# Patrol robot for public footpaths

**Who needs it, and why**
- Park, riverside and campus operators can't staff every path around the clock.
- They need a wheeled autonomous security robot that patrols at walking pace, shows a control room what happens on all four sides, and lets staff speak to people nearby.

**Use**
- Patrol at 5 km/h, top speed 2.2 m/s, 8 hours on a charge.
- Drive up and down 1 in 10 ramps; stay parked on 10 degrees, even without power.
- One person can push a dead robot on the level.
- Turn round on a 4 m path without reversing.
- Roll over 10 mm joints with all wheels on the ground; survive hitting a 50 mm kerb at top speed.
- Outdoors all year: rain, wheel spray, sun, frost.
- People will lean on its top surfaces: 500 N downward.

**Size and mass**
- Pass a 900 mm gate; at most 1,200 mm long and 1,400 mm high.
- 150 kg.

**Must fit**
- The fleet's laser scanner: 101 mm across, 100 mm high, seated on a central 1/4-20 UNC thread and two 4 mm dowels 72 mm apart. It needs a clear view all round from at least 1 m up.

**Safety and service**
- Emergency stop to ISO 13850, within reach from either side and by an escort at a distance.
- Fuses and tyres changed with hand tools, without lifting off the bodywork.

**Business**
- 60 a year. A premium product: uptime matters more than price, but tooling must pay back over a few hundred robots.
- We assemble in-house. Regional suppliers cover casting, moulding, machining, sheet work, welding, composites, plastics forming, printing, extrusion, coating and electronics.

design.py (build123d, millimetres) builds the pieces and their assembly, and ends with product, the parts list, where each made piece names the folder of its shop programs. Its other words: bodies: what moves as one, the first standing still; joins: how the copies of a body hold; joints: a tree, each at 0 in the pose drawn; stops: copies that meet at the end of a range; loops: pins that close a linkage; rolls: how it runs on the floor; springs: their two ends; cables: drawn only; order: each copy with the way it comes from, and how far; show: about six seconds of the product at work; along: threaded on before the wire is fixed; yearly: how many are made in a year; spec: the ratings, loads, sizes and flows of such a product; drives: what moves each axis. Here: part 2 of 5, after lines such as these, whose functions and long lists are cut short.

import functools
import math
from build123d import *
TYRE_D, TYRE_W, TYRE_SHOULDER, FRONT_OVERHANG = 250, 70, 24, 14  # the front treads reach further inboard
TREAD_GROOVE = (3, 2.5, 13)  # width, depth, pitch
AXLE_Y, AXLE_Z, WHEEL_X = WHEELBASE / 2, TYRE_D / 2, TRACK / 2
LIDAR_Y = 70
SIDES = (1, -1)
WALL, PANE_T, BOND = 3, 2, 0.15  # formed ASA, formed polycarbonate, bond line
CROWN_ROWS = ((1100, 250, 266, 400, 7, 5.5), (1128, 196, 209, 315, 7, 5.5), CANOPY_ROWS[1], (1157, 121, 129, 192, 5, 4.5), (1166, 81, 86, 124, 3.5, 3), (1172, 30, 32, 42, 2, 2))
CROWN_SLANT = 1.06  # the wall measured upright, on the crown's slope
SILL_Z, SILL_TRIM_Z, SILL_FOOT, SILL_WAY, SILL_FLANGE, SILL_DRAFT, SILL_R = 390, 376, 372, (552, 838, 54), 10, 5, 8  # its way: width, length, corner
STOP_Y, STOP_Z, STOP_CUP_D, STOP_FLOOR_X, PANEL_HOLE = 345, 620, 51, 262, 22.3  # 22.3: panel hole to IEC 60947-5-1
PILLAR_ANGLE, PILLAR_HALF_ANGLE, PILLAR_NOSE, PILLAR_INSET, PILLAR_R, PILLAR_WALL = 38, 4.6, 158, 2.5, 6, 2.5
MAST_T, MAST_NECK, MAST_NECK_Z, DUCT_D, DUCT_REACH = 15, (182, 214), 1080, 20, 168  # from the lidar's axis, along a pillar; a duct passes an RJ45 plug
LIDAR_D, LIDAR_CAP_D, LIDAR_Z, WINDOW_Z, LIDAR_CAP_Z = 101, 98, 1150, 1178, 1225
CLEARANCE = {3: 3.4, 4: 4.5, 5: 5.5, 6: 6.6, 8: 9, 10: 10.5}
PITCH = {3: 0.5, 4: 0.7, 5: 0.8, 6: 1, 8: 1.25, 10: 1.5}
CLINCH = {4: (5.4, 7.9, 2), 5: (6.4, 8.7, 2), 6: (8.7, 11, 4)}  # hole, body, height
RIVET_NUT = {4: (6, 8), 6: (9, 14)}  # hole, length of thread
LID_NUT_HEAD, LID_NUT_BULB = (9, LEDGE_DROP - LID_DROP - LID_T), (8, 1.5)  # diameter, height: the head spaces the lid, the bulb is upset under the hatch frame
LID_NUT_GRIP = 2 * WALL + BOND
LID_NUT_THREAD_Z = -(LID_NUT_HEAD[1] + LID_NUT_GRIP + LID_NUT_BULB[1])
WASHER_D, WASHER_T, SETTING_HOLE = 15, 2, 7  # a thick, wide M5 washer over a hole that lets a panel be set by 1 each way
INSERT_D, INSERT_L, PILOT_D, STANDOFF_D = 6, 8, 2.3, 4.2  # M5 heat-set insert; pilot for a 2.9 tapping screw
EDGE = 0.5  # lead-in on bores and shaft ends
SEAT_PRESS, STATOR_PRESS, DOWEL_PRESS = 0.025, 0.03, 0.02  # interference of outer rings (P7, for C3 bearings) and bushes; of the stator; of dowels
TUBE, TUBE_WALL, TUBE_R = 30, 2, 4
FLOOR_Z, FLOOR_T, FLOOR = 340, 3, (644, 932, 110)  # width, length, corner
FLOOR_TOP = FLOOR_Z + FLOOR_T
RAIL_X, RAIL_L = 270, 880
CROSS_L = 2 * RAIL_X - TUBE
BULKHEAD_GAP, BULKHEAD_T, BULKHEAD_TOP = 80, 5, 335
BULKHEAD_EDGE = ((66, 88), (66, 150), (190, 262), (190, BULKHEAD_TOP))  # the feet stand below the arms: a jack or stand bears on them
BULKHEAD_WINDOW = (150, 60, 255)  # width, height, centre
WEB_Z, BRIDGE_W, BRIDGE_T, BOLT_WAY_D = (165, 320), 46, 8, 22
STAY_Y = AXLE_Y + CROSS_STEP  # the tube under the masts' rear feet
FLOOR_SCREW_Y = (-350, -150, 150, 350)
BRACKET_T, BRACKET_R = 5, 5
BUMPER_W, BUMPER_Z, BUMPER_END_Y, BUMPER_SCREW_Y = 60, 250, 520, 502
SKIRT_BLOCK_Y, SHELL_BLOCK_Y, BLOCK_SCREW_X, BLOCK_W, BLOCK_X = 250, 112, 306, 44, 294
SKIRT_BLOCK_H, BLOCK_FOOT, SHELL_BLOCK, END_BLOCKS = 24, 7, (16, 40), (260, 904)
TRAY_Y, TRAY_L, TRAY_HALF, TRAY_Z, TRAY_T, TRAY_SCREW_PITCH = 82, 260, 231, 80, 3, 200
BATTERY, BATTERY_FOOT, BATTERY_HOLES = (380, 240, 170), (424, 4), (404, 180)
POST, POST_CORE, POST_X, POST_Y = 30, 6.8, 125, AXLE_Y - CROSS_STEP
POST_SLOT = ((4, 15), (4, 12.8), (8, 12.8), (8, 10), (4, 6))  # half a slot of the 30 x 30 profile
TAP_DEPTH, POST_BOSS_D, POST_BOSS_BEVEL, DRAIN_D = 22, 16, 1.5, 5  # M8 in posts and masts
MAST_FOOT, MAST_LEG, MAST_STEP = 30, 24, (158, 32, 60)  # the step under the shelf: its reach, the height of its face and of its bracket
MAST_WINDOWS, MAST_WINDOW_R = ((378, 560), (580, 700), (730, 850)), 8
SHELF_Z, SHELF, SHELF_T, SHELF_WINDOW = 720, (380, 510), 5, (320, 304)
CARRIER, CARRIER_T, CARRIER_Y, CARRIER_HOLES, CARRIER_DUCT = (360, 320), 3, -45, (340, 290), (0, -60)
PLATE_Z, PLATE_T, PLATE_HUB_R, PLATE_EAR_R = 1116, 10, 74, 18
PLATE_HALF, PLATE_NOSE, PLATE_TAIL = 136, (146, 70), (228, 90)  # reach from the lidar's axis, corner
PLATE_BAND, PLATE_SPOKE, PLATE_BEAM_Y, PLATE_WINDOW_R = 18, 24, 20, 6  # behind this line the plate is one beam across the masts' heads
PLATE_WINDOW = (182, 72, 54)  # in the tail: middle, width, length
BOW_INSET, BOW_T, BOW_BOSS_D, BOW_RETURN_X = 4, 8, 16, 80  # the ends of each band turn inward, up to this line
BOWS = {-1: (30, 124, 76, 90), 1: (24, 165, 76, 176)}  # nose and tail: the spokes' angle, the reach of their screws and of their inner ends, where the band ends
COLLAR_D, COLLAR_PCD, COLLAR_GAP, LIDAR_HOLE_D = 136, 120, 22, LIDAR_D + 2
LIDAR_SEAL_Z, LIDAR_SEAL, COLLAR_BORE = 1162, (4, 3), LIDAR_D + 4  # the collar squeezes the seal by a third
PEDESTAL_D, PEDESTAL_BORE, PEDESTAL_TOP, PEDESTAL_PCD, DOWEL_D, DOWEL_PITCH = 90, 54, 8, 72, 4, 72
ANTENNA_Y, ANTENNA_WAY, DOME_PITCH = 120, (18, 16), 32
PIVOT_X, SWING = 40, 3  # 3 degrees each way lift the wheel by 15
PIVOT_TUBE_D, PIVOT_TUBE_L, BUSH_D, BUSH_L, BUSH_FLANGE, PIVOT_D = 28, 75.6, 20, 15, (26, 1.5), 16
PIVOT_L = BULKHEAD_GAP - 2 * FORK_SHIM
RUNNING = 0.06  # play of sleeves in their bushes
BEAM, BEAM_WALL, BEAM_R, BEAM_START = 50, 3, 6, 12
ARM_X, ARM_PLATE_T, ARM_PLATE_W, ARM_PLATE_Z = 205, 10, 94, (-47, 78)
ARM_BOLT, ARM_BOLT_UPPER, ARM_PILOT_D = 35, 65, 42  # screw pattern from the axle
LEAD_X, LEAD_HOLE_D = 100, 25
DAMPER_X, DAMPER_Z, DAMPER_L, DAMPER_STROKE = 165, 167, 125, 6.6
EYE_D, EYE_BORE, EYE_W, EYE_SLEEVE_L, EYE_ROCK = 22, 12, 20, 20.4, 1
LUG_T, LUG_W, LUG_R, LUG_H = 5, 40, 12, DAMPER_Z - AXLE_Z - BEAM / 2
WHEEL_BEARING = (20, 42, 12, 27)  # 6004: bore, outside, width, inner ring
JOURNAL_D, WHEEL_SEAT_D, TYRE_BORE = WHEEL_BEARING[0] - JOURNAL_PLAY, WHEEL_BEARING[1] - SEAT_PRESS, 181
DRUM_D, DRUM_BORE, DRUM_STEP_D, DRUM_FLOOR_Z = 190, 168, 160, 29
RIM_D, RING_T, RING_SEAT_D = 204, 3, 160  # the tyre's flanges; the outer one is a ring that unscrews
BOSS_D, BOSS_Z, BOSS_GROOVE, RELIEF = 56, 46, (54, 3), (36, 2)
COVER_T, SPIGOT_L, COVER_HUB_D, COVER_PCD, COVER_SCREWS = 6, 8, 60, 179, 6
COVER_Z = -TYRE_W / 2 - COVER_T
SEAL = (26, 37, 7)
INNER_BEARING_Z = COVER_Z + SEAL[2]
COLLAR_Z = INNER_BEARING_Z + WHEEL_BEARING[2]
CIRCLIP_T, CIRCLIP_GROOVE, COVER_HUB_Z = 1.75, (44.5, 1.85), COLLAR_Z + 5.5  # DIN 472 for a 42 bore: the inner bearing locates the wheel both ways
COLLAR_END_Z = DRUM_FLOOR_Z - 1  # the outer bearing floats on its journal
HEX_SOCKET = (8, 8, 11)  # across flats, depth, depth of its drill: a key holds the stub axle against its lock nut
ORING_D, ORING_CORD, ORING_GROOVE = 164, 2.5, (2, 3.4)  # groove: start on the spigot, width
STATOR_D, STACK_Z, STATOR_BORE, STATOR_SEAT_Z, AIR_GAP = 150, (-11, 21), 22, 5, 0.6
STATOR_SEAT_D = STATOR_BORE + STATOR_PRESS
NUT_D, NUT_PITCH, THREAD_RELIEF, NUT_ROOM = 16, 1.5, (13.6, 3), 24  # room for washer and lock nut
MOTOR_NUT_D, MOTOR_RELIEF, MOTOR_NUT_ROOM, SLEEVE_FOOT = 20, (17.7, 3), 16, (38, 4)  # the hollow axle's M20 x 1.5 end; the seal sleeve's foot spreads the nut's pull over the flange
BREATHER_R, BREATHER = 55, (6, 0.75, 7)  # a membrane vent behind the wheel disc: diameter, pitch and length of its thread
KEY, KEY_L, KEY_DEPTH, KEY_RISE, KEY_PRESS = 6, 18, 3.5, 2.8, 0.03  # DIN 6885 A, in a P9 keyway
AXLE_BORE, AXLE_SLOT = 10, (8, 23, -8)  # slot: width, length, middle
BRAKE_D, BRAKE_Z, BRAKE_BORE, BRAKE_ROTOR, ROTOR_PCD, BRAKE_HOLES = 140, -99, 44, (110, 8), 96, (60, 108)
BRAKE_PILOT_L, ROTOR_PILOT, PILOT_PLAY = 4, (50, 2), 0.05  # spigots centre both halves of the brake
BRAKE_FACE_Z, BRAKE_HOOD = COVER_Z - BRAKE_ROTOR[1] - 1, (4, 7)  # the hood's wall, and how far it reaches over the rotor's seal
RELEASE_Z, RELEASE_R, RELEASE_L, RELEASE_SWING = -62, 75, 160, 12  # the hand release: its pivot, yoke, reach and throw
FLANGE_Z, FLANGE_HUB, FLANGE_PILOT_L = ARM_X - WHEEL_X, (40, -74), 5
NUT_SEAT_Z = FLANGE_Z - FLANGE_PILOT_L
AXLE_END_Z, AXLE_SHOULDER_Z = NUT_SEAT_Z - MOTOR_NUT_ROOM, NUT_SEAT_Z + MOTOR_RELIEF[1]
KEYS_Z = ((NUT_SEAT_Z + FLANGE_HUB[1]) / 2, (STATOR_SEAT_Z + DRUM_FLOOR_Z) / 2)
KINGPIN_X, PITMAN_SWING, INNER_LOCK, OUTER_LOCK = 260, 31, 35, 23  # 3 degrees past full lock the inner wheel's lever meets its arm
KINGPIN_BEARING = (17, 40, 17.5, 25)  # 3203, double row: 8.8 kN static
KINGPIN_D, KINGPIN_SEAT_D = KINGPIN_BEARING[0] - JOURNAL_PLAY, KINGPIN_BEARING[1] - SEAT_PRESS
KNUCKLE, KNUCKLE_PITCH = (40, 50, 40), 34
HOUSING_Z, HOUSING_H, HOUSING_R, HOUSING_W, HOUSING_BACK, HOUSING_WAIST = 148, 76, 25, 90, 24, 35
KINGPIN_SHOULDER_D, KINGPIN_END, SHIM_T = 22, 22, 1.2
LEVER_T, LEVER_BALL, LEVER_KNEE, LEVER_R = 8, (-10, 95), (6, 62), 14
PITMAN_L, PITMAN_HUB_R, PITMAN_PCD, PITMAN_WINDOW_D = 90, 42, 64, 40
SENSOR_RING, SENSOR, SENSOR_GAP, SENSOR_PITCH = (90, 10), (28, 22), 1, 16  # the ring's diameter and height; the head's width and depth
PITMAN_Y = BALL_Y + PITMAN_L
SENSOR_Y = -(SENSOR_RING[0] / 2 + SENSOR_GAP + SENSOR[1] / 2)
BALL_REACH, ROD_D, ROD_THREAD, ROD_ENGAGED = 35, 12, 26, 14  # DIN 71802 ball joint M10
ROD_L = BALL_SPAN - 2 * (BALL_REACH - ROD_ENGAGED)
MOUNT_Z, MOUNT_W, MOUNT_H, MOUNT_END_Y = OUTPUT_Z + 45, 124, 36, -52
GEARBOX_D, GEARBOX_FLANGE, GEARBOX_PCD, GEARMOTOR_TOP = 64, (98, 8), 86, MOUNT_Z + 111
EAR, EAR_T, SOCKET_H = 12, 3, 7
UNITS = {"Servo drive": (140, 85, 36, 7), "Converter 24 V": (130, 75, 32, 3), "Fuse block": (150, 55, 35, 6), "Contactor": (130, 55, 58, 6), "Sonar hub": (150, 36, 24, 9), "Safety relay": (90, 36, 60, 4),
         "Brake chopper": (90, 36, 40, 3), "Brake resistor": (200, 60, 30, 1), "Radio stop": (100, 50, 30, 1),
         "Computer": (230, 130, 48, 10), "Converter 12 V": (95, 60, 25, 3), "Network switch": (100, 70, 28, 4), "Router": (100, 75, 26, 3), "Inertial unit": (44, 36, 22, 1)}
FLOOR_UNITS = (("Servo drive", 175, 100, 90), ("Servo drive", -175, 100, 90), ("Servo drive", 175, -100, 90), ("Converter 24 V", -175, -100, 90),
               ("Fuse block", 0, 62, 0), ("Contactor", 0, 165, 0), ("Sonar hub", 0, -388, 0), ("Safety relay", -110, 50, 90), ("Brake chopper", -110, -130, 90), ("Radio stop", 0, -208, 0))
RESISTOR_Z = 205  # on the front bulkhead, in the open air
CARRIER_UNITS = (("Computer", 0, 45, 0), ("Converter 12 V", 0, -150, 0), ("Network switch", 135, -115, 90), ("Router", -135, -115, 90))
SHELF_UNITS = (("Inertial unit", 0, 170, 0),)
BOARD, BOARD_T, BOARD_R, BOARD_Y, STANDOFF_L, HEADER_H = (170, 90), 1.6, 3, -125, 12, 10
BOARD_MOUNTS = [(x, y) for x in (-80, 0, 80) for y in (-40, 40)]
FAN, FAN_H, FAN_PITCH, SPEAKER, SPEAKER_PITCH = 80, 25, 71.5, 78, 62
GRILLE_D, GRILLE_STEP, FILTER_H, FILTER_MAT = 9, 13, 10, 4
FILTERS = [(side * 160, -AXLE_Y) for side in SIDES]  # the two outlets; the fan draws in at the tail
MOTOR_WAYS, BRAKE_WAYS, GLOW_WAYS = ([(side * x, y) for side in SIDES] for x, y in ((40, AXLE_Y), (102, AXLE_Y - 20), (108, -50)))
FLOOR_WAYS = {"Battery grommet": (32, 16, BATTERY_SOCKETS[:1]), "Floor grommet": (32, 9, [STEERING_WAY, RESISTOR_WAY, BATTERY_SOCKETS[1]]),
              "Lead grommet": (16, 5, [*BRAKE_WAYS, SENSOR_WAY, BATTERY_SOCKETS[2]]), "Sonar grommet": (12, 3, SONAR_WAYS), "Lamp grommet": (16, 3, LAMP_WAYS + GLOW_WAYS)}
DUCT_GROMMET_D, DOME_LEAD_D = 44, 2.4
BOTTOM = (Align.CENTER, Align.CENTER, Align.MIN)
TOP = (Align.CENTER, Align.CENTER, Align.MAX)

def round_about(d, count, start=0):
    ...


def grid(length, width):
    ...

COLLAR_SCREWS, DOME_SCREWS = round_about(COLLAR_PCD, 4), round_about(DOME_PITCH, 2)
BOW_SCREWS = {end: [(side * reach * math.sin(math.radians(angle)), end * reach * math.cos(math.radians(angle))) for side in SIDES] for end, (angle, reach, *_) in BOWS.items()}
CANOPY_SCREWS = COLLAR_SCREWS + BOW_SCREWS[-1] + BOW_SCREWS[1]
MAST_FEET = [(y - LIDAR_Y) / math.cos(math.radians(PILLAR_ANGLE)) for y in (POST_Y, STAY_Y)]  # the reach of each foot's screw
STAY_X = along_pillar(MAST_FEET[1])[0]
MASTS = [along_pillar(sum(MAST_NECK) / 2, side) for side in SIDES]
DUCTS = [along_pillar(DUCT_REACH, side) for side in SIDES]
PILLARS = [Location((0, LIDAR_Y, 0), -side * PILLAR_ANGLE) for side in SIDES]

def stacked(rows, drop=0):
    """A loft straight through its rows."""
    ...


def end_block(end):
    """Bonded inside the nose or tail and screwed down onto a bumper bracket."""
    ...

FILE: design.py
def make_nose_block():
    return end_block(-1)


def make_tail_block():
    return end_block(1)


def make_shell_block():
    """Bonded under the sill, it carries the shell on the floor and sets the squeeze of the seal."""
    with BuildPart() as block:
        with BuildSketch():
            RectangleRounded(*SHELL_BLOCK, 4)
        extrude(amount=SILL_Z - WALL - BOND - FLOOR_TOP)
        Cylinder(INSERT_D / 2, INSERT_L + 5, align=BOTTOM, mode=Mode.SUBTRACT)
    return block.part


def make_canopy_collar():
    """Bonded under the crown, round the lidar; it stands on the canopy plate."""
    foot = PLATE_Z + PLATE_T
    with BuildPart() as collar:
        with BuildSketch(Plane.XY.offset(foot)):
            Circle(COLLAR_D / 2)
            Circle(COLLAR_BORE / 2, mode=Mode.SUBTRACT)
        extrude(amount=CROWN_ROWS[-1][0] - foot)
        add(stacked(CROWN_ROWS, drop=WALL * CROWN_SLANT + BOND), mode=Mode.INTERSECT)
        with Locations(Location((0, 0, foot), -PILLAR_ANGLE)):  # way for the lidar's lead
            Box(COLLAR_GAP, COLLAR_D, LIDAR_SEAL_Z - foot, align=(Align.CENTER, Align.MIN, Align.MIN), mode=Mode.SUBTRACT)
        with Locations([(x, y, foot) for x, y in COLLAR_SCREWS]):
            Cylinder(INSERT_D / 2, INSERT_L + 8, align=BOTTOM, mode=Mode.SUBTRACT)
    return collar.part


def plate_outline(inset=0):
    with BuildSketch() as plan:
        with Locations((0, (PLATE_TAIL[0] - PLATE_NOSE[0]) / 2)):
            Rectangle(2 * (PLATE_HALF - inset), PLATE_NOSE[0] + PLATE_TAIL[0] - 2 * inset)
        fillet(plan.vertices().group_by(Axis.Y)[0], PLATE_NOSE[1] - inset)
        fillet(plan.vertices().group_by(Axis.Y)[-1], PLATE_TAIL[1] - inset)
    return plan.sketch


def spokes(end, width, start=0):
    """Two bars that point from the lidar's axis to the corners of the nose or tail."""
    with BuildSketch() as bars:
        with Locations([Location((0, 0), 90 * end + side * BOWS[end][0]) * Location((start, 0)) for side in SIDES]):
            Rectangle(PLATE_TAIL[0], width, align=(Align.MIN, Align.CENTER))
    return bars.sketch


def canopy_bow(end):
    """Bonded under the crown, inside the eave, and screwed to the canopy plate: it takes the weight of someone who leans there."""
    foot, (*_, spoke_start, band_end) = PLATE_Z + PLATE_T, BOWS[end]
    with BuildSketch() as returns:
        with Locations((0, band_end + end * BOW_T / 2)):
            Rectangle(2 * PLATE_HALF, BOW_T)
            Rectangle(2 * BOW_RETURN_X, BOW_T, mode=Mode.SUBTRACT)
    with BuildPart() as bow:
        with BuildSketch(Plane.XY.offset(foot)):
            add(plate_outline(BOW_INSET) - plate_outline(BOW_INSET + BOW_T))
            with Locations((0, band_end - end * PLATE_TAIL[0])):
                Rectangle(3 * PLATE_HALF, 2 * PLATE_TAIL[0], mode=Mode.SUBTRACT)
            add([bars & plate_outline(BOW_INSET + 1) for bars in (spokes(end, BOW_T, spoke_start), returns.sketch)])
            with Locations(BOW_SCREWS[end]):
                Circle(BOW_BOSS_D / 2)
        extrude(amount=CROWN_ROWS[-1][0] - foot)
        add(stacked(CROWN_ROWS, drop=WALL * CROWN_SLANT + BOND), mode=Mode.INTERSECT)
        with Locations([(x, y, foot) for x, y in BOW_SCREWS[end]]):
            Cylinder(INSERT_D / 2, INSERT_L + 5, align=BOTTOM, mode=Mode.SUBTRACT)
        with Locations((-PLATE_HALF / 2, ANTENNA_Y, foot)):  # way for the antenna's lead
            Box(PLATE_HALF / 2, *ANTENNA_WAY, align=BOTTOM, mode=Mode.SUBTRACT)
    return bow.part


def make_nose_bow():
    return canopy_bow(-1)


def make_tail_bow():
    return canopy_bow(1)


# ================================================================ frame
def box_tube(size, wall, r, length):
    """Square tube along X, about its middle."""
    with BuildPart() as tube:
        with BuildSketch(Plane.YZ):
            RectangleRounded(size, size, r)
            RectangleRounded(size - 2 * wall, size - 2 * wall, r - wall, mode=Mode.SUBTRACT)
        extrude(amount=length / 2, both=True)
    return tube.part


TRAY_SCREW_Y = [TRAY_Y + end * TRAY_SCREW_PITCH / 2 for end in (-1, 1)]


def make_rail():
    with BuildPart() as rail:
        add(box_tube(TUBE, TUBE_WALL, TUBE_R, RAIL_L))
        for places, face in ((FLOOR_SCREW_Y, 1), (TRAY_SCREW_Y, -1)):
            with Locations([(along, 0, face * TUBE / 2) for along in places]):
                Cylinder(RIVET_NUT[6][0] / 2, 3 * TUBE_WALL, mode=Mode.SUBTRACT)
    return rail.part


def make_cross_tube():
    with BuildPart() as tube:
        add(box_tube(TUBE, TUBE_WALL, TUBE_R, CROSS_L))
        with Locations([(side * POST_X, 0, -TUBE / 2) for side in SIDES]):  # vents for welding, drains afterwards
            Cylinder(DRAIN_D / 2, 3 * TUBE_WALL, mode=Mode.SUBTRACT)
    return tube.part


def bossed_tube(boss_x):
    with BuildPart() as tube:
        add(box_tube(TUBE, TUBE_WALL, TUBE_R, CROSS_L))
        with GridLocations(2 * boss_x, 0, 2, 1):
            Hole(POST_BOSS_D / 2 + 0.1)
        with Locations((0, 0, -TUBE / 2)):
            Cylinder(DRAIN_D / 2, 3 * TUBE_WALL, mode=Mode.SUBTRACT)
    return tube.part


def make_post_tube():
    return bossed_tube(POST_X)


def make_stay_tube():
    return bossed_tube(STAY_X)


def make_post_boss():
    """Welded through the tube, so that the screw of a post or mast clamps solid steel. The welds lie in its chamfers and are dressed flush."""
    bore, r, bevel = CLEARANCE[8] / 2, POST_BOSS_D / 2, POST_BOSS_BEVEL
    return turned((bore, 0), (r - bevel, 0), (r, bevel), (r, TUBE - bevel), (r - bevel, TUBE), (bore, TUBE))


def make_bulkhead():
    with BuildPart() as plate:
        with BuildSketch() as outline:
            Polygon(*BULKHEAD_EDGE, *[(-x, z) for x, z in BULKHEAD_EDGE[::-1]], align=None)
            fillet(outline.vertices(), 10)
            with Locations((0, BULKHEAD_WINDOW[2])):
                RectangleRounded(*BULKHEAD_WINDOW[:2], 20, mode=Mode.SUBTRACT)
            for x, z, d in ((PIVOT_X, AXLE_Z, CLEARANCE[10]), (DAMPER_X, DAMPER_Z + DAMPER_L, BOLT_WAY_D)):  # pivot bolt; way for the damper's bolt and a socket
                with Locations((x, z), (-x, z)):
                    Circle(d / 2, mode=Mode.SUBTRACT)
            with Locations(RESISTOR_SCREWS):  # M4 through; the foremost bulkhead carries the brake resistor
                Circle(2, mode=Mode.SUBTRACT)
        extrude(amount=BULKHEAD_T)
    return plate.part


def between_bulkheads(length, thickness):
    with BuildPart() as plate:
        with BuildSketch():
            Rectangle(length, BULKHEAD_GAP)
        extrude(amount=thickness)
    return plate.part


def make_bulkhead_web():
    """Makes one beam of an axle's two bulkheads, against braking and kerbs."""
    return between_bulkheads(WEB_Z[1] - WEB_Z[0], BULKHEAD_T)


def make_damper_bridge():
    """Carries the lugs of a damper's upper eye."""
    return between_bulkheads(BRIDGE_W, BRIDGE_T)


def folded(line, thickness, radius):
    """The section of bent sheet about its middle line."""
    with BuildLine() as middle:
        FilletPolyline(*line, radius=radius + thickness / 2)
    faces = [middle.wire().offset_2d(thickness / 2, side=side, closed=False) for side in (Side.LEFT, Side.RIGHT)]
    ends = [Edge.make_line(tip, min((faces[1] @ 0, faces[1] @ 1), key=lambda p: (p - tip).length)) for tip in (faces[0] @ 0, faces[0] @ 1)]
    with BuildSketch() as section:
        make_face([*faces[0].edges(), *faces[1].edges(), *ends])
    return section.sketch


def make_bumper_bracket():
    """Welded behind an end tube; it reaches out to the skirt."""
    t = BRACKET_T
    leg_y = RAIL_L / 2 - TUBE - t / 2
    with BuildPart() as bracket:
        extrude(Plane.YZ * folded(((leg_y, BULKHEAD_TOP), (leg_y, BUMPER_Z - t / 2), (BUMPER_END_Y, BUMPER_Z - t / 2)), t, BRACKET_R), amount=BUMPER_W / 2, both=True)
        with Locations((0, BUMPER_SCREW_Y, BUMPER_Z)):
            Hole(CLINCH[5][0] / 2)
    return bracket.part


def make_steering_mount():
    """A channel welded to the front axle's rear bulkhead."""
    t = BRACKET_T
    half, web, start = MOUNT_W / 2 - t / 2, MOUNT_Z - t / 2, -AXLE_Y + BULKHEAD_GAP / 2 + BULKHEAD_T
    with BuildPart() as mount:
        extrude(Plane.XZ.offset(-start) * folded(((-half, MOUNT_Z + MOUNT_H), (-half, web), (half, web), (half, MOUNT_Z + MOUNT_H)), t, BRACKET_R), amount=MOUNT_END_Y - start, dir=(0, 1, 0))
        with Locations((0, PITMAN_Y, MOUNT_Z)):
            Hole(GEARBOX_D / 2 + 0.2)
            with Locations(round_about(GEARBOX_PCD, 4, 45)):
                Hole(CLINCH[5][0] / 2)
            with Locations(SENSOR_SCREWS):
                Hole(CLEARANCE[5] / 2)
    return mount.part


def make_battery_tray():
    t = TRAY_T
    wall, top, bottom, edge = TRAY_HALF - t / 2, FLOOR_Z - TUBE - t / 2, TRAY_Z + t / 2, RAIL_X + TUBE / 2
    with BuildPart() as tray:
        extrude(Plane.XZ * folded(((-edge, top), (-wall, top), (-wall, bottom), (wall, bottom), (wall, top), (edge, top)), t, t), amount=TRAY_L / 2, both=True)
        with Locations(grid(2 * RAIL_X, TRAY_SCREW_PITCH)):
            Hole(CLEARANCE[6] / 2, 2 * FLOOR_Z)
        with Locations(grid(*BATTERY_HOLES)):
            Hole(CLINCH[6][0] / 2, 2 * FLOOR_Z)
    return tray.part


def unit_holes(name):
    length, width, *_ = UNITS[name]
    return grid(length + EAR, width - 20) if width > 100 else [(side * (length + EAR) / 2, 0) for side in SIDES]


def unit_screws(units):
    return [tuple((Location((x, y), turn) * Location(hole)).position)[:2] for name, x, y, turn in units for hole in unit_holes(name)]


FILTER_SCREWS = [(x + u, y + v) for x, y in FILTERS for u, v in grid(FAN_PITCH, FAN_PITCH)]
SPEAKER_SCREWS = [(x, y - AXLE_Y) for x, y in grid(SPEAKER_PITCH, SPEAKER_PITCH)]
RESISTOR_SCREWS = [(x, y + RESISTOR_Z) for x, y in unit_holes("Brake resistor")]
SENSOR_SCREWS = [(side * SENSOR_PITCH / 2, SENSOR_Y) for side in SIDES]
BOARD_SCREWS = [(x, y + BOARD_Y) for x, y in BOARD_MOUNTS]
FLOOR_SCREWS = [(side * RAIL_X, y) for side in SIDES for y in FLOOR_SCREW_Y]
CARRIER_SCREWS = [(x, y + CARRIER_Y) for x, y in grid(*CARRIER_HOLES)]
SHELF_SCREWS = unit_screws(SHELF_UNITS) + CARRIER_SCREWS
POSTS = [(side * POST_X, -POST_Y) for side in SIDES]
BOSSES = POSTS + [(side * x, y) for x, y in ((POST_X, POST_Y), (STAY_X, STAY_Y)) for side in SIDES]  # under the posts, and under the masts' feet
SHELF_SEATS = POSTS + [(x, y + LIDAR_Y) for x, y in DUCTS]  # the posts' heads, and the masts' steps
SHELL_FEET = grid(2 * BLOCK_SCREW_X, 2 * SHELL_BLOCK_Y) + grid(*END_BLOCKS)


def make_floor():
    holes = ((FLOOR_SCREWS, CLEARANCE[6]), (BOSSES, CLEARANCE[8]), (MOTOR_WAYS, PANEL_HOLE), (unit_screws(FLOOR_UNITS) + FILTER_SCREWS + SPEAKER_SCREWS, CLINCH[4][0]), (BOARD_SCREWS, STANDOFF_D),
             (grid(2 * BLOCK_SCREW_X, 2 * SKIRT_BLOCK_Y), CLINCH[5][0]), (SHELL_FEET, SETTING_HOLE), *[(places, d) for d, _, places in FLOOR_WAYS.values()])
    with BuildPart() as floor:
        with BuildSketch():
            RectangleRounded(*FLOOR)
            for places, d in holes:
                with Locations(places):
                    Circle(d / 2, mode=Mode.SUBTRACT)
            with Locations(*FILTERS, (0, -AXLE_Y)):  # grilles, each closed from above by a filter or by the loudspeaker
                with Locations((0, 0), *round_about(2 * GRILLE_STEP, 6), *round_about(4 * GRILLE_STEP, 12)):
                    Circle(GRILLE_D / 2, mode=Mode.SUBTRACT)
        extrude(amount=FLOOR_T)
    return floor.part


def post_outline():
    """A 30 x 30 profile with four slots."""
    slot = [*POST_SLOT, *[(-u, v) for u, v in POST_SLOT[::-1]], (1 - POST / 2, POST / 2), (-POST / 2, POST / 2 - 1)]
    return [(u * c - v * s, u * s + v * c) for c, s in ((1, 0), (0, 1), (-1, 0), (0, -1)) for u, v in slot]


POST_L = SHELF_Z - FLOOR_TOP


def make_post():
    with BuildPart() as post:
        with BuildSketch():
            Polygon(*post_outline(), align=None)
            Circle(POST_CORE / 2, mode=Mode.SUBTRACT)
        extrude(amount=POST_L)
        with Locations((0, 0, 0), (0, 0, POST_L)):
            Cylinder(4, 2 * TAP_DEPTH, mode=Mode.SUBTRACT)  # M8
    return post.part


def make_shelf():
    """Its window lets a hand reach the fuses, drives and board on the floor."""
    with BuildPart() as shelf:
        with BuildSketch():
            RectangleRounded(*SHELF, 30)
            with Locations((0, CARRIER_Y)):
                RectangleRounded(*SHELF_WINDOW, 20, mode=Mode.SUBTRACT)
            with Locations([pillar * Location((0, MAST_NECK[0] - 1)) for pillar in PILLARS]):  # notches for the masts
                Rectangle(MAST_T + 2, SHELF[0] / 2, align=(Align.CENTER, Align.MIN), mode=Mode.SUBTRACT)
            for places, d in ((SHELF_SEATS, CLEARANCE[8]), (SHELF_SCREWS, CLINCH[4][0])):
                with Locations(places):
                    Circle(d / 2, mode=Mode.SUBTRACT)
        extrude(amount=SHELF_T)
    return shelf.part


def make_computer_carrier():
    """Lies over the shelf's window, and lifts out through the hatch with its units."""
    with BuildPart() as carrier:
        with BuildSketch():
            with Locations((0, CARRIER_Y)):
                RectangleRounded(*CARRIER, 15)
            for places, d in ((CARRIER_SCREWS, CLEARANCE[4]), (unit_screws(CARRIER_UNITS), CLINCH[4][0]), ([CARRIER_DUCT], DUCT_GROMMET_D)):
                with Locations(places):
                    Circle(d / 2, mode=Mode.SUBTRACT)
        extrude(amount=CARRIER_T)
    return carrier.part


def turned(*profile, breaks=()):
    """A piece turned about Z from its half section (radius, z); the corners listed under breaks get a lead-in."""
    with BuildPart() as piece:
        with BuildSketch(Plane.XZ) as section:
            Polygon(*profile, align=None)
            if breaks:
                chamfer([v for v in section.vertices() if any(math.dist((v.X, v.Y), profile[k]) < 1e-6 for k in breaks)], EDGE)
        revolve()
    return piece.part


def tapped_hole(place, d, depth, pitch=None):
    """A blind thread into the face whose normal is the place's Z, with the tap drill running on below it."""
    pitch = pitch or PITCH[d]
    core, end = round(d - pitch + 0.01, 1) / 2, -depth - 3 * pitch
    return place * turned((0, 1), (0, end - 0.6 * core), (core, end), (core, -depth), (d / 2, -depth), (d / 2, 1))


def aim(point, way):
    """A place whose Z points that way."""
    return Plane(point, z_dir=way).location


UP, DOWN = (0, 0, 1), (0, 0, -1)
# A mast's M8 threads: reach, height, and the way that their face looks
MAST_THREADS = [*[(reach, FLOOR_TOP, -1) for reach in MAST_FEET], (DUCT_REACH, SHELF_Z, 1), (sum(MAST_NECK) / 2, PLATE_Z, 1)]


def mast_outline(stock=0):
    """X is the reach from the lidar's axis and Y the height. Foot and head may keep stock for the mill."""
    (front, neck), heel, (step, face, bracket) = MAST_NECK, MAST_FEET[1] + MAST_FOOT / 2, MAST_STEP
    foot, head, knee = FLOOR_TOP - stock, PLATE_Z + stock, FLOOR_TOP + MAST_FOOT

    def rear_leg(z):
        return heel + (neck - heel) * (z - knee) / (MAST_NECK_Z - knee) - MAST_LEG

    with BuildSketch() as windows:
        for z0, z1 in MAST_WINDOWS:
            Polygon((front + MAST_LEG, z0), (rear_leg(z0), z0), (rear_leg(z1), z1), (front + MAST_LEG, z1), align=None)
        fillet(windows.vertices(), MAST_WINDOW_R)
    with BuildSketch() as outline:
        Polygon((front, foot), (heel, foot), (heel, knee), (neck, MAST_NECK_Z), (neck, head), (front, head), (front, SHELF_Z), (step, SHELF_Z), (step, SHELF_Z - face), (front, SHELF_Z - bracket), align=None)
        add(windows.sketch, mode=Mode.SUBTRACT)
    return outline.sketch


def make_mast():
    """An A-frame in a pillar's plane, from two tubes of the frame up to the canopy plate. The two masts stand 76 degrees apart, and so brace the lidar both ways."""
    with BuildPart() as mast:
        extrude(mast_outline(), amount=MAST_T / 2, both=True)
        add([tapped_hole(aim((reach, z, 0), (0, way, 0)), 8, TAP_DEPTH) for reach, z, way in MAST_THREADS], mode=Mode.SUBTRACT)
    return mast.part


def web_between(*circles):
    """The outline of a band stretched round circles (x, y, r), given anticlockwise."""
    def touching(a, b):
        turn = math.atan2(b[1] - a[1], b[0] - a[0]) - math.acos((a[2] - b[2]) / math.dist(a[:2], b[:2]))
        return [(c[0] + c[2] * math.cos(turn), c[1] + c[2] * math.sin(turn)) for c in (a, b)]

    with BuildSketch() as web:
        Polygon(*[p for a, b in zip(circles, circles[1:] + circles[:1]) for p in touching(a, b)], align=None)
        for x, y, r in circles:
            with Locations((x, y)):
                Circle(r)
    return web.sketch


def sharp_corners(face):
    edges = face.outer_wire().order_edges()
    return [face.vertices().sort_by_distance(b @ 0)[0] for a, b in zip(edges, edges[1:] + edges[:1]) if (a % 1).get_angle(b % 0) > 5]


def make_canopy_plate():
    """Carries the lidar on its hub, and the canopy's two bows on its band and spokes."""
    with BuildSketch() as windows:
        add(plate_outline(PLATE_BAND))
        with Locations((0, PLATE_BEAM_Y)):
            Rectangle(2 * PLATE_HALF, PLATE_TAIL[0], align=(Align.CENTER, Align.MIN), mode=Mode.SUBTRACT)
        Circle(PLATE_HUB_R, mode=Mode.SUBTRACT)
        add(spokes(-1, PLATE_SPOKE), mode=Mode.SUBTRACT)
    openings = [face.fillet_2d(PLATE_WINDOW_R, sharp_corners(face)) for face in windows.faces()]
    with BuildPart() as plate:
        with BuildSketch():
            add(plate_outline())
            with Locations(MASTS):
                Circle(PLATE_EAR_R)
            add(openings, mode=Mode.SUBTRACT)
            with Locations((0, PLATE_WINDOW[0])):
                RectangleRounded(*PLATE_WINDOW[1:], PLATE_WINDOW_R, mode=Mode.SUBTRACT)
            for places, d in ((MASTS, CLEARANCE[8]), (DUCTS, DUCT_D), (CANOPY_SCREWS + round_about(PEDESTAL_PCD, 4, 45), CLEARANCE[5]), ([(0, 0)], PEDESTAL_BORE - 4)):
                with Locations(places):
                    Circle(d / 2, mode=Mode.SUBTRACT)
        extrude(amount=PLATE_T)
    return plate.part


PEDESTAL_H, PEDESTAL_THREAD, DOWEL_DEPTH, DOWEL_HOLE = LIDAR_Z - PLATE_Z - PLATE_T, 13, 8, 9


def make_pedestal():
    """The lidar's seat: a central 1/4-20 UNC screw and two dowels."""
    r, bore, roof, dowel_r = PEDESTAL_D / 2, PEDESTAL_BORE / 2, PEDESTAL_H - PEDESTAL_TOP, (DOWEL_D - DOWEL_PRESS) / 2
    with BuildPart() as pedestal:
        add(turned((bore, 0), (r, 0), (r, PEDESTAL_H), (CLEARANCE[6] / 2, PEDESTAL_H), (CLEARANCE[6] / 2, roof), (bore, roof), breaks=(0, 1, 2)))
        add([tapped_hole(aim(p, DOWN), 5, PEDESTAL_THREAD) for p in round_about(PEDESTAL_PCD, 4, 45)], mode=Mode.SUBTRACT)
        with Locations([(x, y, PEDESTAL_H) for x, y in round_about(DOWEL_PITCH, 2)]):
            add(turned((0, 0), (0, -DOWEL_HOLE - 0.6 * dowel_r), (dowel_r, -DOWEL_HOLE), (dowel_r, 0)), mode=Mode.SUBTRACT)
    return pedestal.part


# ================================================================ swing arms
BEAM_L = ARM_X - ARM_PLATE_T - BEAM_START
BEAM_MID = BEAM_START + BEAM_L / 2
FLANGE_BOLTS = grid(2 * ARM_BOLT, 2 * ARM_BOLT)
HOUSING_BOLTS = [(side * ARM_BOLT, z) for side in SIDES for z in (ARM_BOLT, ARM_BOLT_UPPER)]


def make_arm_beam():
    with BuildPart() as beam:
        add(box_tube(BEAM, BEAM_WALL, BEAM_R, BEAM_L))
        with Locations(aim((PIVOT_X - BEAM_MID, 0, 0), (0, 1, 0))):
            Hole(PIVOT_TUBE_D / 2 + 0.1)
        with Locations((LEAD_X - BEAM_MID, 0, BEAM / 2)):
            Hole(LEAD_HOLE_D / 2, 2 * BEAM_WALL)
    return beam.part


def make_pivot_tube():
    with BuildPart() as tube:
        Cylinder(PIVOT_TUBE_D / 2, PIVOT_TUBE_L)
        Hole(BUSH_D / 2)  # H7, reamed after welding
        chamfer(tube.edges().filter_by(GeomType.CIRCLE).sort_by(SortBy.RADIUS)[:2], EDGE)
    return tube.part

def make_arm_plate():
    """The lower four holes take the motor's flange, the upper four the kingpin's housing."""
    low, high = ARM_PLATE_Z
    with BuildPart() as plate:
        with BuildSketch():
            with Locations((0, (low + high) / 2)):
                RectangleRounded(ARM_PLATE_W, high - low, 12)
            Circle(ARM_PILOT_D / 2 + 0.15, mode=Mode.SUBTRACT)
            with Locations(sorted({*FLANGE_BOLTS, *HOUSING_BOLTS})):
                Circle(CLEARANCE[8] / 2, mode=Mode.SUBTRACT)
        extrude(amount=ARM_PLATE_T)
    return plate.part


def make_damper_lug():
    foot = -LUG_H
    with BuildPart() as lug:
        with BuildSketch():
            with BuildLine():
                lean = math.atan2(foot, LUG_W / 2) + math.acos(LUG_R / math.hypot(foot, LUG_W / 2))
                x, y = LUG_R * math.cos(lean), LUG_R * math.sin(lean)
                ThreePointArc((x, y), (0, LUG_R), (-x, y))
                Polyline((x, y), (LUG_W / 2, foot), (-LUG_W / 2, foot), (-x, y))
            make_face()
            Circle(4.2, mode=Mode.SUBTRACT)
        extrude(amount=LUG_T)
    return lug.part


def sleeve(outside, bore, length):
    with BuildPart() as piece:
        Cylinder(outside / 2, length, align=BOTTOM)
        chamfer(piece.edges().filter_by(GeomType.CIRCLE), 0.3)
        Hole(bore / 2)
    return piece.part


def make_pivot_sleeve():
    return sleeve(PIVOT_D - RUNNING, 10.2, PIVOT_L)


def make_damper_sleeve():
    return sleeve(EYE_BORE - RUNNING, 8.2, EYE_SLEEVE_L)


# ================================================================ wheels
COVER_HOLES = round_about(COVER_PCD, COVER_SCREWS, 15)  # a driver passes the brake's socket and lever
JACKING_HOLES = round_about(COVER_PCD, 3, 45)
COVER_THREAD = 14


def make_drum():
    """Rim and rotor housing in one; the front wheels use it without magnets."""
    seat_d, seat_w = WHEEL_SEAT_D, WHEEL_BEARING[2]
    r, mouth, lip, face = DRUM_D / 2, -TYRE_W / 2, TYRE_W / 2, TYRE_W / 2 + RING_T
    step, seat_end, boss, groove = STACK_Z[1] + 1, DRUM_FLOOR_Z + seat_w, BOSS_D / 2, BOSS_GROOVE[0] / 2
    with BuildPart() as drum:
        add(turned((DRUM_BORE / 2, mouth), (r, mouth), (r, lip), (RING_SEAT_D / 2, lip), (RING_SEAT_D / 2, face), (groove, face), (groove, face + BOSS_GROOVE[1]),
                   (boss, face + BOSS_GROOVE[1]), (boss, BOSS_Z), (0, BOSS_Z), (0, seat_end + RELIEF[1]), (RELIEF[0] / 2, seat_end + RELIEF[1]), (RELIEF[0] / 2, seat_end), (seat_d / 2, seat_end),
                   (seat_d / 2, DRUM_FLOOR_Z), (DRUM_STEP_D / 2, DRUM_FLOOR_Z), (DRUM_STEP_D / 2, step), (DRUM_BORE / 2, step), breaks=(0, 1, 2, 4, 8, 14)))  # bearing seat P7
        add([tapped_hole(aim((x, y, z), way), 5, COVER_THREAD) for z, way in ((mouth, DOWN), (lip, UP)) for x, y in COVER_HOLES], mode=Mode.SUBTRACT)
        with Locations((BREATHER_R, 0, face)):  # M6 x 0.75 through
            Hole(BREATHER[0] / 2)
    return drum.part


def make_tyre_ring():
    """With disc and ring off, the tyre is drawn out through the arch; the motor stays shut."""
    with BuildPart() as flange:
        with BuildSketch():
            Circle(RIM_D / 2)
            Circle(RING_SEAT_D / 2 + 0.2, mode=Mode.SUBTRACT)
            with Locations(COVER_HOLES):
                Circle(CLEARANCE[5] / 2, mode=Mode.SUBTRACT)
        extrude(amount=RING_T)
    return flange.part


def wheel_cover(holes, *inner_face):
    """Closes the drum; its rim is the tyre's inner flange."""
    r, spigot, joint, groove = RIM_D / 2, DRUM_BORE / 2 - 0.04, -TYRE_W / 2, ORING_D / 2
    g0, g1, seat = joint + ORING_GROOVE[0], joint + sum(ORING_GROOVE), WHEEL_SEAT_D / 2  # bearing seat P7
    clip, clip_end = CIRCLIP_GROOVE[0] / 2, COLLAR_Z + CIRCLIP_GROOVE[1]
    with BuildPart() as cover:
        add(turned((r, COVER_Z), (r, joint), (spigot, joint), (spigot, g0), (groove, g0), (groove, g1), (spigot, g1), (spigot, joint + SPIGOT_L), (COVER_HUB_D / 2, joint + SPIGOT_L),
                   (COVER_HUB_D / 2, COVER_HUB_Z), (seat, COVER_HUB_Z), (seat, clip_end), (clip, clip_end), (clip, COLLAR_Z), (seat, COLLAR_Z), (seat, INNER_BEARING_Z),
                   (SEAL[1] / 2, INNER_BEARING_Z), *inner_face, breaks=(0, 7, 9, 10, *range(17, 17 + min(len(inner_face), 2)))))
        for places, d in holes:
            with Locations([(x, y, COVER_Z) for x, y in places]):
                Hole(d / 2)
    return cover.part


def make_hub_cover():
    return wheel_cover([(COVER_HOLES, CLEARANCE[5])], (SEAL[1] / 2, COVER_Z))


def make_motor_cover():
    """Three long M5 studs in the drum's holes guide the magnets over the stator, while screws in the three M5 jacking holes let the drum down against their pull, or draw it off."""
    pilot, end = (ROTOR_PILOT[0] - PILOT_PLAY) / 2, COVER_Z - ROTOR_PILOT[1]
    return wheel_cover([(COVER_HOLES + round_about(ROTOR_PCD, 4, 45), CLEARANCE[5]), (JACKING_HOLES, 5)], (SEAL[1] / 2, end), (pilot, end), (pilot, COVER_Z))


def threaded_end(end, shoulder, way=-1, d=NUT_D, groove=THREAD_RELIEF):
    """Half section of a threaded end with its relief, from the axis to the shoulder."""
    r, root, relief = d / 2, groove[0] / 2, shoulder + way * groove[1]
    return [(0, end), (r - 1.2, end), (r, end - way * 1.2), (r, relief), (root, relief), (root, shoulder)]


STUB_FACE_Z = KINGPIN_X - KNUCKLE[0] / 2 - WHEEL_X
STUB_END_Z, JOURNAL_END_Z = STUB_FACE_Z - NUT_ROOM, DRUM_FLOOR_Z + WHEEL_BEARING[2]


def stub_axle_blank():
    journal, collar, shoulder = JOURNAL_D / 2, SEAL[0] / 2, STUB_FACE_Z + 3  # journals g6
    return turned(*threaded_end(STUB_END_Z, shoulder), (journal, shoulder), (journal, COLLAR_Z), (collar, COLLAR_Z), (collar, COLLAR_END_Z),
                  (journal, COLLAR_END_Z), (journal, JOURNAL_END_Z), (0, JOURNAL_END_Z), breaks=(6, 11))


def make_stub_axle():
    across, depth, drilled = HEX_SOCKET
    with BuildPart() as axle:
        add(stub_axle_blank())
        with Locations((0, 0, STUB_END_Z)):
            add(turned((0, 0), (across / 2, 0), (across / 2, drilled), (0, drilled + 0.3 * across)), mode=Mode.SUBTRACT)
            add(hexagon(across + 0.1, 0, depth), mode=Mode.SUBTRACT)
    return axle.part


def axle_slots():
    """Middle, width, length and floor of the two keyways on +X, and of the leads' slot on -X."""
    keyways = [(z, KEY - KEY_PRESS, KEY_L, d / 2 - KEY_DEPTH) for z, d in zip(KEYS_Z, (WHEEL_BEARING[0], STATOR_BORE))]
    return keyways, (AXLE_SLOT[2], AXLE_SLOT[0], AXLE_SLOT[1], 0)


def make_motor_axle():
    """Fixed and hollow. The motor's cable is threaded in bare-ended and potted; at the slot its cores fan out and are soldered to the stator.
    The plug at its other end is thinner than every bore that slides over the axle."""
    journal, collar, seat, shoulder, bore = JOURNAL_D / 2, SEAL[0] / 2, STATOR_SEAT_D / 2, AXLE_SHOULDER_Z, AXLE_BORE / 2
    keyways, lead_slot = axle_slots()
    with BuildPart() as axle:
        add(turned((bore, AXLE_END_Z), *threaded_end(AXLE_END_Z, shoulder, -1, MOTOR_NUT_D, MOTOR_RELIEF)[1:], (journal, shoulder), (journal, COLLAR_Z), (collar, COLLAR_Z), (collar, STATOR_SEAT_Z), (seat, STATOR_SEAT_Z),
                   (seat, DRUM_FLOOR_Z - 2), (journal, DRUM_FLOOR_Z - 1), (journal, JOURNAL_END_Z), (bore, JOURNAL_END_Z), breaks=(6, 13)))
        for side, (z, width, length, floor) in ((1, keyways[0]), (1, keyways[1]), (-1, lead_slot)):
            with BuildSketch(Plane((side * floor, 0, z), x_dir=UP, z_dir=(side, 0, 0))):
                SlotOverall(length, width)
            extrude(amount=collar + 1, mode=Mode.SUBTRACT)
    return axle.part


FRONT_SLEEVE_Z = STUB_FACE_Z + KNUCKLE[0]


def make_front_seal_sleeve():
    return sleeve(SEAL[0], WHEEL_BEARING[0] + 0.1, INNER_BEARING_Z - FRONT_SLEEVE_Z)


def make_rear_seal_sleeve():
    """From the bearing to its foot on the axle flange."""
    bore, r, foot, length = (WHEEL_BEARING[0] + 0.1) / 2, SEAL[0] / 2, SLEEVE_FOOT[0] / 2, INNER_BEARING_Z - FLANGE_HUB[1]
    return turned((bore, 0), (r, 0), (r, length - SLEEVE_FOOT[1]), (foot, length - SLEEVE_FOOT[1]), (foot, length), (bore, length), breaks=(1, 4))


def make_axle_flange():
    """Carries the motor's axle and the brake, and pilots in the arm's plate."""
    bore, hub = WHEEL_BEARING[0] / 2, FLANGE_HUB[0] / 2
    spigot, spigot_z = (BRAKE_BORE - PILOT_PLAY) / 2, BRAKE_Z + BRAKE_PILOT_L
    with BuildPart() as flange:
        add(turned((bore, NUT_SEAT_Z), (ARM_PILOT_D / 2, NUT_SEAT_Z), (ARM_PILOT_D / 2, FLANGE_Z), (BRAKE_D / 2, FLANGE_Z), (BRAKE_D / 2, BRAKE_Z), (spigot, BRAKE_Z), (spigot, spigot_z),
                   (hub, spigot_z), (hub, FLANGE_HUB[1]), (bore, FLANGE_HUB[1]), breaks=(1, 3, 4, 6, 8, 9)))
        with Locations((0, 0, NUT_SEAT_Z)):
            Box(WHEEL_BEARING[0] / 2 + KEY_RISE, KEY, FLANGE_HUB[1] - NUT_SEAT_Z, align=(Align.MIN, Align.CENTER, Align.MIN), mode=Mode.SUBTRACT)
        for places, d in ((FLANGE_BOLTS, 8), (grid(*BRAKE_HOLES), CLEARANCE[6])):  # M8 through
            with Locations([(x, y, FLANGE_Z) for x, y in places]):
                Hole(d / 2)
    return flange.part


# ================================================================ steering
KINGPIN_TOP = HOUSING_Z + HOUSING_H - AXLE_Z
KNUCKLE_THREAD, HOUSING_THREAD = 16, 18
UPPER_SEAT_ROOM = 1  # the lower bearing carries the weight; the upper one rests on the spacer, clear of its shoulder, so the nut clamps the inner rings only
PITMAN_DOWELS, SAVER_DOWEL_DEPTH = round_about(PITMAN_PCD, 2), 7  # pressed into the coupling; they keep the sensor's zero, and the screws' grip carries the torque
PITMAN_DOWEL_HOLE, PITMAN_DOWEL_SLOT = 4.02, (5, 4.05)  # the hole places the arm; the slot clocks it, and lets the dowels' distance stray by 0.4


def kingpin_section():
    pin, shoulder, seat_z, neck_z = KINGPIN_D / 2, KINGPIN_SHOULDER_D / 2, HOUSING_Z - AXLE_Z, KINGPIN_TOP - 2  # pin g6
    return [*threaded_end(KINGPIN_TOP + KINGPIN_END, neck_z, 1), (NUT_D / 2, neck_z), (pin, neck_z - EDGE), (pin, seat_z), (shoulder, seat_z), (shoulder, 0), (0, 0)]


def make_knuckle():
    """Block and kingpin in one, about the axle."""
    with BuildPart() as knuckle:
        Box(*KNUCKLE)
        add(turned(*kingpin_section()))
        with Locations(aim((KNUCKLE[0] / 2, 0, 0), (1, 0, 0)), aim((-KNUCKLE[0] / 2, 0, 0), (-1, 0, 0))):
            CounterSinkHole(WHEEL_BEARING[0] / 2, WHEEL_BEARING[0] / 2 + EDGE, KNUCKLE[0] / 2 + 1, 90)
        add([tapped_hole(aim((0, side * KNUCKLE_PITCH / 2, -KNUCKLE[2] / 2), DOWN), 8, KNUCKLE_THREAD) for side in SIDES], mode=Mode.SUBTRACT)
    return knuckle.part


def housing_outline():
    back, half = ARM_X - KINGPIN_X, HOUSING_W / 2
    knee = (back + HOUSING_BACK, half)
    turn = math.atan2(half, knee[0]) - math.acos(HOUSING_R / math.hypot(*knee))
    x, y = HOUSING_R * math.cos(turn), HOUSING_R * math.sin(turn)
    with BuildSketch() as outline:
        with BuildLine():
            ThreePointArc((x, -y), (HOUSING_R, 0), (x, y))
            Polyline((x, y), knee, (back, half), (back, -half), (knee[0], -half), (x, -y))
        make_face()
    return outline.sketch


def make_kingpin_housing():
    seat_d, seat_w = KINGPIN_SEAT_D, KINGPIN_BEARING[2]
    with BuildPart() as housing:
        extrude(housing_outline(), amount=HOUSING_H, dir=UP)
        Hole(HOUSING_WAIST / 2)
        for mouth, depth in ((aim((0, 0, 0), DOWN), seat_w), (aim((0, 0, HOUSING_H), UP), seat_w + UPPER_SEAT_ROOM)):
            with Locations(mouth):
                CounterSinkHole(seat_d / 2, seat_d / 2 + EDGE, depth, 90)  # P7
        add([tapped_hole(aim((ARM_X - KINGPIN_X, y, z + AXLE_Z - HOUSING_Z), (-1, 0, 0)), 8, HOUSING_THREAD) for y, z in HOUSING_BOLTS], mode=Mode.SUBTRACT)
    return housing.part


def make_kingpin_spacer():
    return sleeve(KINGPIN_SHOULDER_D, KINGPIN_BEARING[0] + 0.2, HOUSING_H - 2 * KINGPIN_BEARING[2])


def make_steering_lever():
    """Cranked to clear the arm at full lock. One piece for both sides: the right one is turned over."""
    knee = (*LEVER_KNEE, LEVER_R)
    with BuildPart() as lever:
        with BuildSketch() as outline:
            add([web_between(end, knee) for end in ((0, -KNUCKLE_PITCH / 2, LEVER_R + 2), (*LEVER_BALL, LEVER_R))])
            fillet(outline.vertices().sort_by_distance((LEVER_KNEE[0] - LEVER_R, LEVER_KNEE[1]))[0], 20)
            with GridLocations(0, KNUCKLE_PITCH, 1, 2):
                Circle(8.4 / 2, mode=Mode.SUBTRACT)
            with Locations(LEVER_BALL):
                Circle(10.2 / 2, mode=Mode.SUBTRACT)
        extrude(amount=LEVER_T / 2, both=True)
    return lever.part


def make_pitman_arm():
    """Its two balls lie on the swing arms' axes; their spread gives the inner wheel more lock."""
    balls = [(side * PIVOT_X, -PITMAN_L) for side in (-1, 1)]
    with BuildPart() as arm:
        with BuildSketch():
            add(web_between((0, 0, PITMAN_HUB_R), *[(x, y, LEVER_R) for x, y in balls]))
            for places, d in ((balls, 10.2), (round_about(PITMAN_PCD, 4, 45), CLEARANCE[6]), (PITMAN_DOWELS[:1], PITMAN_DOWEL_HOLE), ([(0, 0), (0, -0.68 * PITMAN_L)], PITMAN_WINDOW_D)):
                with Locations(places):
                    Circle(d / 2, mode=Mode.SUBTRACT)
            with Locations(PITMAN_DOWELS[1]):
                SlotOverall(*PITMAN_DOWEL_SLOT, mode=Mode.SUBTRACT)
        extrude(amount=LEVER_T)
    return arm.part


def make_tie_rod():
    end = ((0, 0), (4, 0), (5, 1), (5, ROD_THREAD - 3), (3.8, ROD_THREAD - 3), (3.8, ROD_THREAD), (ROD_D / 2, ROD_THREAD))  # M10 with its relief
    return turned(*end, *[(r, ROD_L - z) for r, z in end[::-1]])


def make_safety_board():
    with BuildPart() as board:
        with BuildSketch():
            RectangleRounded(*BOARD, BOARD_R)
            with Locations(BOARD_MOUNTS):
                Circle(1.6, mode=Mode.SUBTRACT)
        extrude(amount=BOARD_T)
    return board.part


# ================================================================ standard parts
def hexagon(across, z0, z1):
    with BuildPart() as prism:
        with BuildSketch(Plane.XY.offset(z0)):
            RegularPolygon(across / 2, 6, major_radius=False)
        extrude(amount=z1 - z0)
    return prism.part


def tube(outside, bore, z0, z1):
    return turned((bore / 2, z0), (outside / 2, z0), (outside / 2, z1), (bore / 2, z1))


def shank(d, length):
    return [(0, -length), (d / 2 - 0.1 * d, -length), (d / 2, 0.1 * d - length), (d / 2, 0)]


def cap_screw(d, length):
    head, key = {3: (5.5, 2.5), 4: (7, 3), 5: (8.5, 4), 6: (10, 5), 6.35: (9.5, 4.8), 8: (13, 6)}[d]
    with BuildPart() as screw:
        add(turned(*shank(d, length), (head / 2, 0), (head / 2, 0.9 * d), (head / 2 - 0.1 * d, d), (0, d)))
        add(hexagon(key, 0.45 * d, d), mode=Mode.SUBTRACT)
    return screw.part


def button_screw(d, length):
    head, key = {4: (7.6, 2.5), 5: (9.5, 3), 6: (10.5, 4)}[d]
    with BuildPart() as screw:
        add(turned(*shank(d, length), (head / 2, 0), (head / 2, 0.08 * d), (0.45 * head, 0.22 * d), (0.2 * head + 0.2, 0.55 * d), (0, 0.55 * d)))
        add(hexagon(key, 0.15 * d, d), mode=Mode.SUBTRACT)
    return screw.part


ACROSS_FLATS = {8: 13, 10: 16, 16: 24, 20: 30, 22: 27}


def hex_bolt(d, length):
    with BuildPart() as bolt:
        add(turned(*shank(d, length), (0, 0)))
        add(hexagon(ACROSS_FLATS[d], 0, 0.65 * d))
    return bolt.part


def nut(d, height, collar=0):
    with BuildPart() as piece:
        add(hexagon(ACROSS_FLATS[d], 0, height))
        if collar:
            Cylinder(0.46 * ACROSS_FLATS[d], height + collar, align=BOTTOM)
        Hole(d / 2)
    return piece.part


def clinch_nut(d):
    hole, body, height = CLINCH[d]
    return turned((d / 2, -0.9), (hole / 2, -0.9), (hole / 2, 0), (body / 2, 0), (body / 2, height), (d / 2, height))


def rivet_nut(d):
    hole, length = RIVET_NUT[d]
    return turned((d / 2, 0), (hole / 2, 0), (hole / 2, -length), (d / 2, -length))


def make_lid_nut():
    """As set: spacer head, plain grip, bulb, and only then the thread, in a closed end."""
    (hole, length), (head, rise), bulb, start = RIVET_NUT[4], LID_NUT_HEAD, LID_NUT_BULB[0] / 2, LID_NUT_THREAD_Z
    r, bore, under, end = hole / 2, CLEARANCE[4] / 2, -rise - LID_NUT_GRIP, start - length
    return turned((bore, 0), (head / 2, 0), (head / 2, -rise), (r, -rise), (r, under), (bulb, under), (bulb, start), (r, start), (r, end - 2), (0, end - 2), (0, end), (2, end), (2, start), (bore, start))


def make_breather():
    d, _, length = BREATHER
    with BuildPart() as vent:
        add(turned(*shank(d, length), (0, 0)))
        add(hexagon(10, 0, 4))
        Cylinder(1.5, length, align=TOP, mode=Mode.SUBTRACT)
    return vent.part


def o_ring(bore, cord):
    with BuildPart() as piece:
        Torus((bore + cord) / 2, cord / 2)
    return piece.part


def dowel(d, length):
    return turned((0, 0), (d / 2, 0), (d / 2, length), (0, length), breaks=(1, 2))


def tapping_screw():
    return turned((0, -9.5), (0.3, -9.5), (1.45, -7.2), (1.45, 0), (2.75, 0), (2.75, 1.4), (1.8, 2.4), (0, 2.4))


def bearing_ring(size, outer):
    bore, outside, width, race = size
    if outer:
        return turned((race / 2 + 0.25, 0), (outside / 2, 0), (outside / 2, width), (race / 2 + 0.25, width), breaks=(1, 2))
    return turned((bore / 2, 0), (race / 2, 0), (race / 2, width), (bore / 2, width), breaks=(0, 3))


def grommet(hole, sheet, grips=None):
    """Its groove lies on the sheet from z = 0 down. One that seals is as tight as the cable it grips."""
    r, bore = hole / 2, (grips or hole - 4) / 2
    return turned((bore, 1.5), (r + 1, 1.5), (r + 1, 0), (r, 0), (r, -sheet), (r + 0.7, -sheet), (r - 0.3, -sheet - 2), (bore, -sheet - 2))


def flanged_bush():
    (flange, t), r, bore = BUSH_FLANGE, (BUSH_D + SEAT_PRESS) / 2, PIVOT_D / 2
    return turned((bore, t - BUSH_L), (r, t - BUSH_L), (r, 0), (flange / 2, 0), (flange / 2, t), (bore, t), breaks=(1, 5))


def make_circlip():
    with BuildPart() as clip:
        add(tube(CIRCLIP_GROOVE[0], CIRCLIP_GROOVE[0] - 8, 0, CIRCLIP_T))
        with Locations((CIRCLIP_GROOVE[0] / 2, 0)):
            Box(12, 10, 4 * CIRCLIP_T, mode=Mode.SUBTRACT)
    return clip.part


def make_key():
    with BuildPart() as key:
        with BuildSketch():
            SlotOverall(KEY_L, KEY)
        extrude(amount=KEY)
    return key.part


# ================================================================ bought units
def tyre(overhang=0):
    width, depth, pitch = TREAD_GROOVE
    with BuildPart() as piece:
        with Locations((0, 0, TYRE_W / 2)):
            Cylinder(TYRE_D / 2, TYRE_W + overhang, align=TOP)
        fillet(piece.edges().filter_by(GeomType.CIRCLE), TYRE_SHOULDER)
        Hole(TYRE_BORE / 2)  # stretched onto the drum
        with Locations((0, 0, -TYRE_W / 2)):  # room for the cover
            Cylinder(RIM_D / 2 + 1, TYRE_W, align=TOP, mode=Mode.SUBTRACT)
        with Locations([(0, 0, (side * pitch - overhang) / 2) for side in SIDES]):
            add(tube(TYRE_D + 2, TYRE_D - 2 * depth, -width / 2, width / 2), mode=Mode.SUBTRACT)
    return piece.part


STATOR_WEB = 6


def make_stator():
    (z0, z1), bore = STACK_Z, STATOR_BORE / 2
    with BuildPart() as stator:
        add(tube(STATOR_D, 104, z0, z1))
        with PolarLocations(STATOR_D / 2, 24):  # slots
            Box(8, 3, 2 * TYRE_W, mode=Mode.SUBTRACT)
        with Locations((0, 0, (z0 + z1) / 2)):
            with PolarLocations(63, 24, 7.5):  # coils
                Box(14, 12, z1 - z0 + 11)
        add(turned((bore, STATOR_SEAT_Z), (53, STATOR_SEAT_Z), (53, STATOR_SEAT_Z + STATOR_WEB), (19, STATOR_SEAT_Z + STATOR_WEB), (19, COLLAR_END_Z), (bore, COLLAR_END_Z)))
        with PolarLocations(36, 3):
            Hole(12)
        Box(bore + KEY_RISE, KEY, 2 * TYRE_W, align=(Align.MIN, Align.CENTER, Align.CENTER), mode=Mode.SUBTRACT)
    return stator.part


def make_magnet_ring():
    z0, z1 = STACK_Z[0] - 1, STACK_Z[1] + 1
    with BuildPart() as rotor:
        add(tube(DRUM_BORE - 0.1, STATOR_D + 2 * AIR_GAP, z0, z1))
        with PolarLocations(STATOR_D / 2, 20):  # gaps between the magnets
            Box(7, 2.5, 2 * TYRE_W, mode=Mode.SUBTRACT)
    return rotor.part


def make_encoder_head():
    with BuildPart() as head:
        with Locations(Location((0, 0, STATOR_SEAT_Z), 60) * Location((COVER_HUB_D / 2 + 6, 0))):
            Box(10, 14, STATOR_SEAT_Z - COLLAR_Z, align=TOP)
    return head.part


BRAKE_SOCKET = (BRAKE_D / 2 + 17, BRAKE_Z + 10)  # an elbow on top, whose mouth faces inboard: its height over the axle, its mouth


def make_brake_body():
    """Enclosed; the rotor's seal runs on its face, under a hood that keeps off spray and stones."""
    hood_r, hood_z = BRAKE_D / 2 - BRAKE_HOOD[0], BRAKE_FACE_Z + BRAKE_HOOD[1]
    with BuildPart() as body:
        add(turned((BRAKE_BORE / 2, BRAKE_Z), (BRAKE_D / 2, BRAKE_Z), (BRAKE_D / 2, BRAKE_Z + 32), (BRAKE_D / 2 - 4, BRAKE_Z + 32), (BRAKE_D / 2 - 4, BRAKE_Z + 42), (BRAKE_D / 2, BRAKE_Z + 42),
                   (BRAKE_D / 2, hood_z), (hood_r, hood_z), (hood_r, BRAKE_FACE_Z), (BRAKE_BORE / 2, BRAKE_FACE_Z)))
        with Locations((2 - BRAKE_D / 2, 0, BRAKE_SOCKET[1])):
            Box(BRAKE_SOCKET[0] - BRAKE_D / 2 + 10, 16, 16, align=(Align.MAX, Align.CENTER, Align.MIN))
        with Locations([(x, y, BRAKE_Z) for x, y in grid(*BRAKE_HOLES)]):
            Cylinder(3, 14, align=BOTTOM, mode=Mode.SUBTRACT)
        with Locations([aim((side * BRAKE_D / 2, 0, RELEASE_Z), (side, 0, 0)) for side in SIDES]):  # the release's pivots
            Hole(4.05, 14)
    return body.part


def make_brake_lever():
    """A yoke whose knob is reached under the tail's skirt. Pushed inboard it latches and lifts the brake, and its switch keeps the drives off."""
    with BuildPart() as lever:
        with Locations((0, 0, RELEASE_Z)):
            add(tube(2 * RELEASE_R + 8, 2 * RELEASE_R, -6, 6))
        split(bisect_by=Plane.XZ.offset(8), keep=Keep.BOTTOM)
        with Locations([aim((side * (RELEASE_R + 2), 0, RELEASE_Z), (side, 0, 0)) for side in SIDES]):
            Cylinder(4, 20.9, align=TOP)
        with Locations(aim((0, RELEASE_L, RELEASE_Z), (0, 1, 0))):
            Cylinder(4, RELEASE_L - RELEASE_R - 2, align=TOP)
            Sphere(12)
    return lever.part
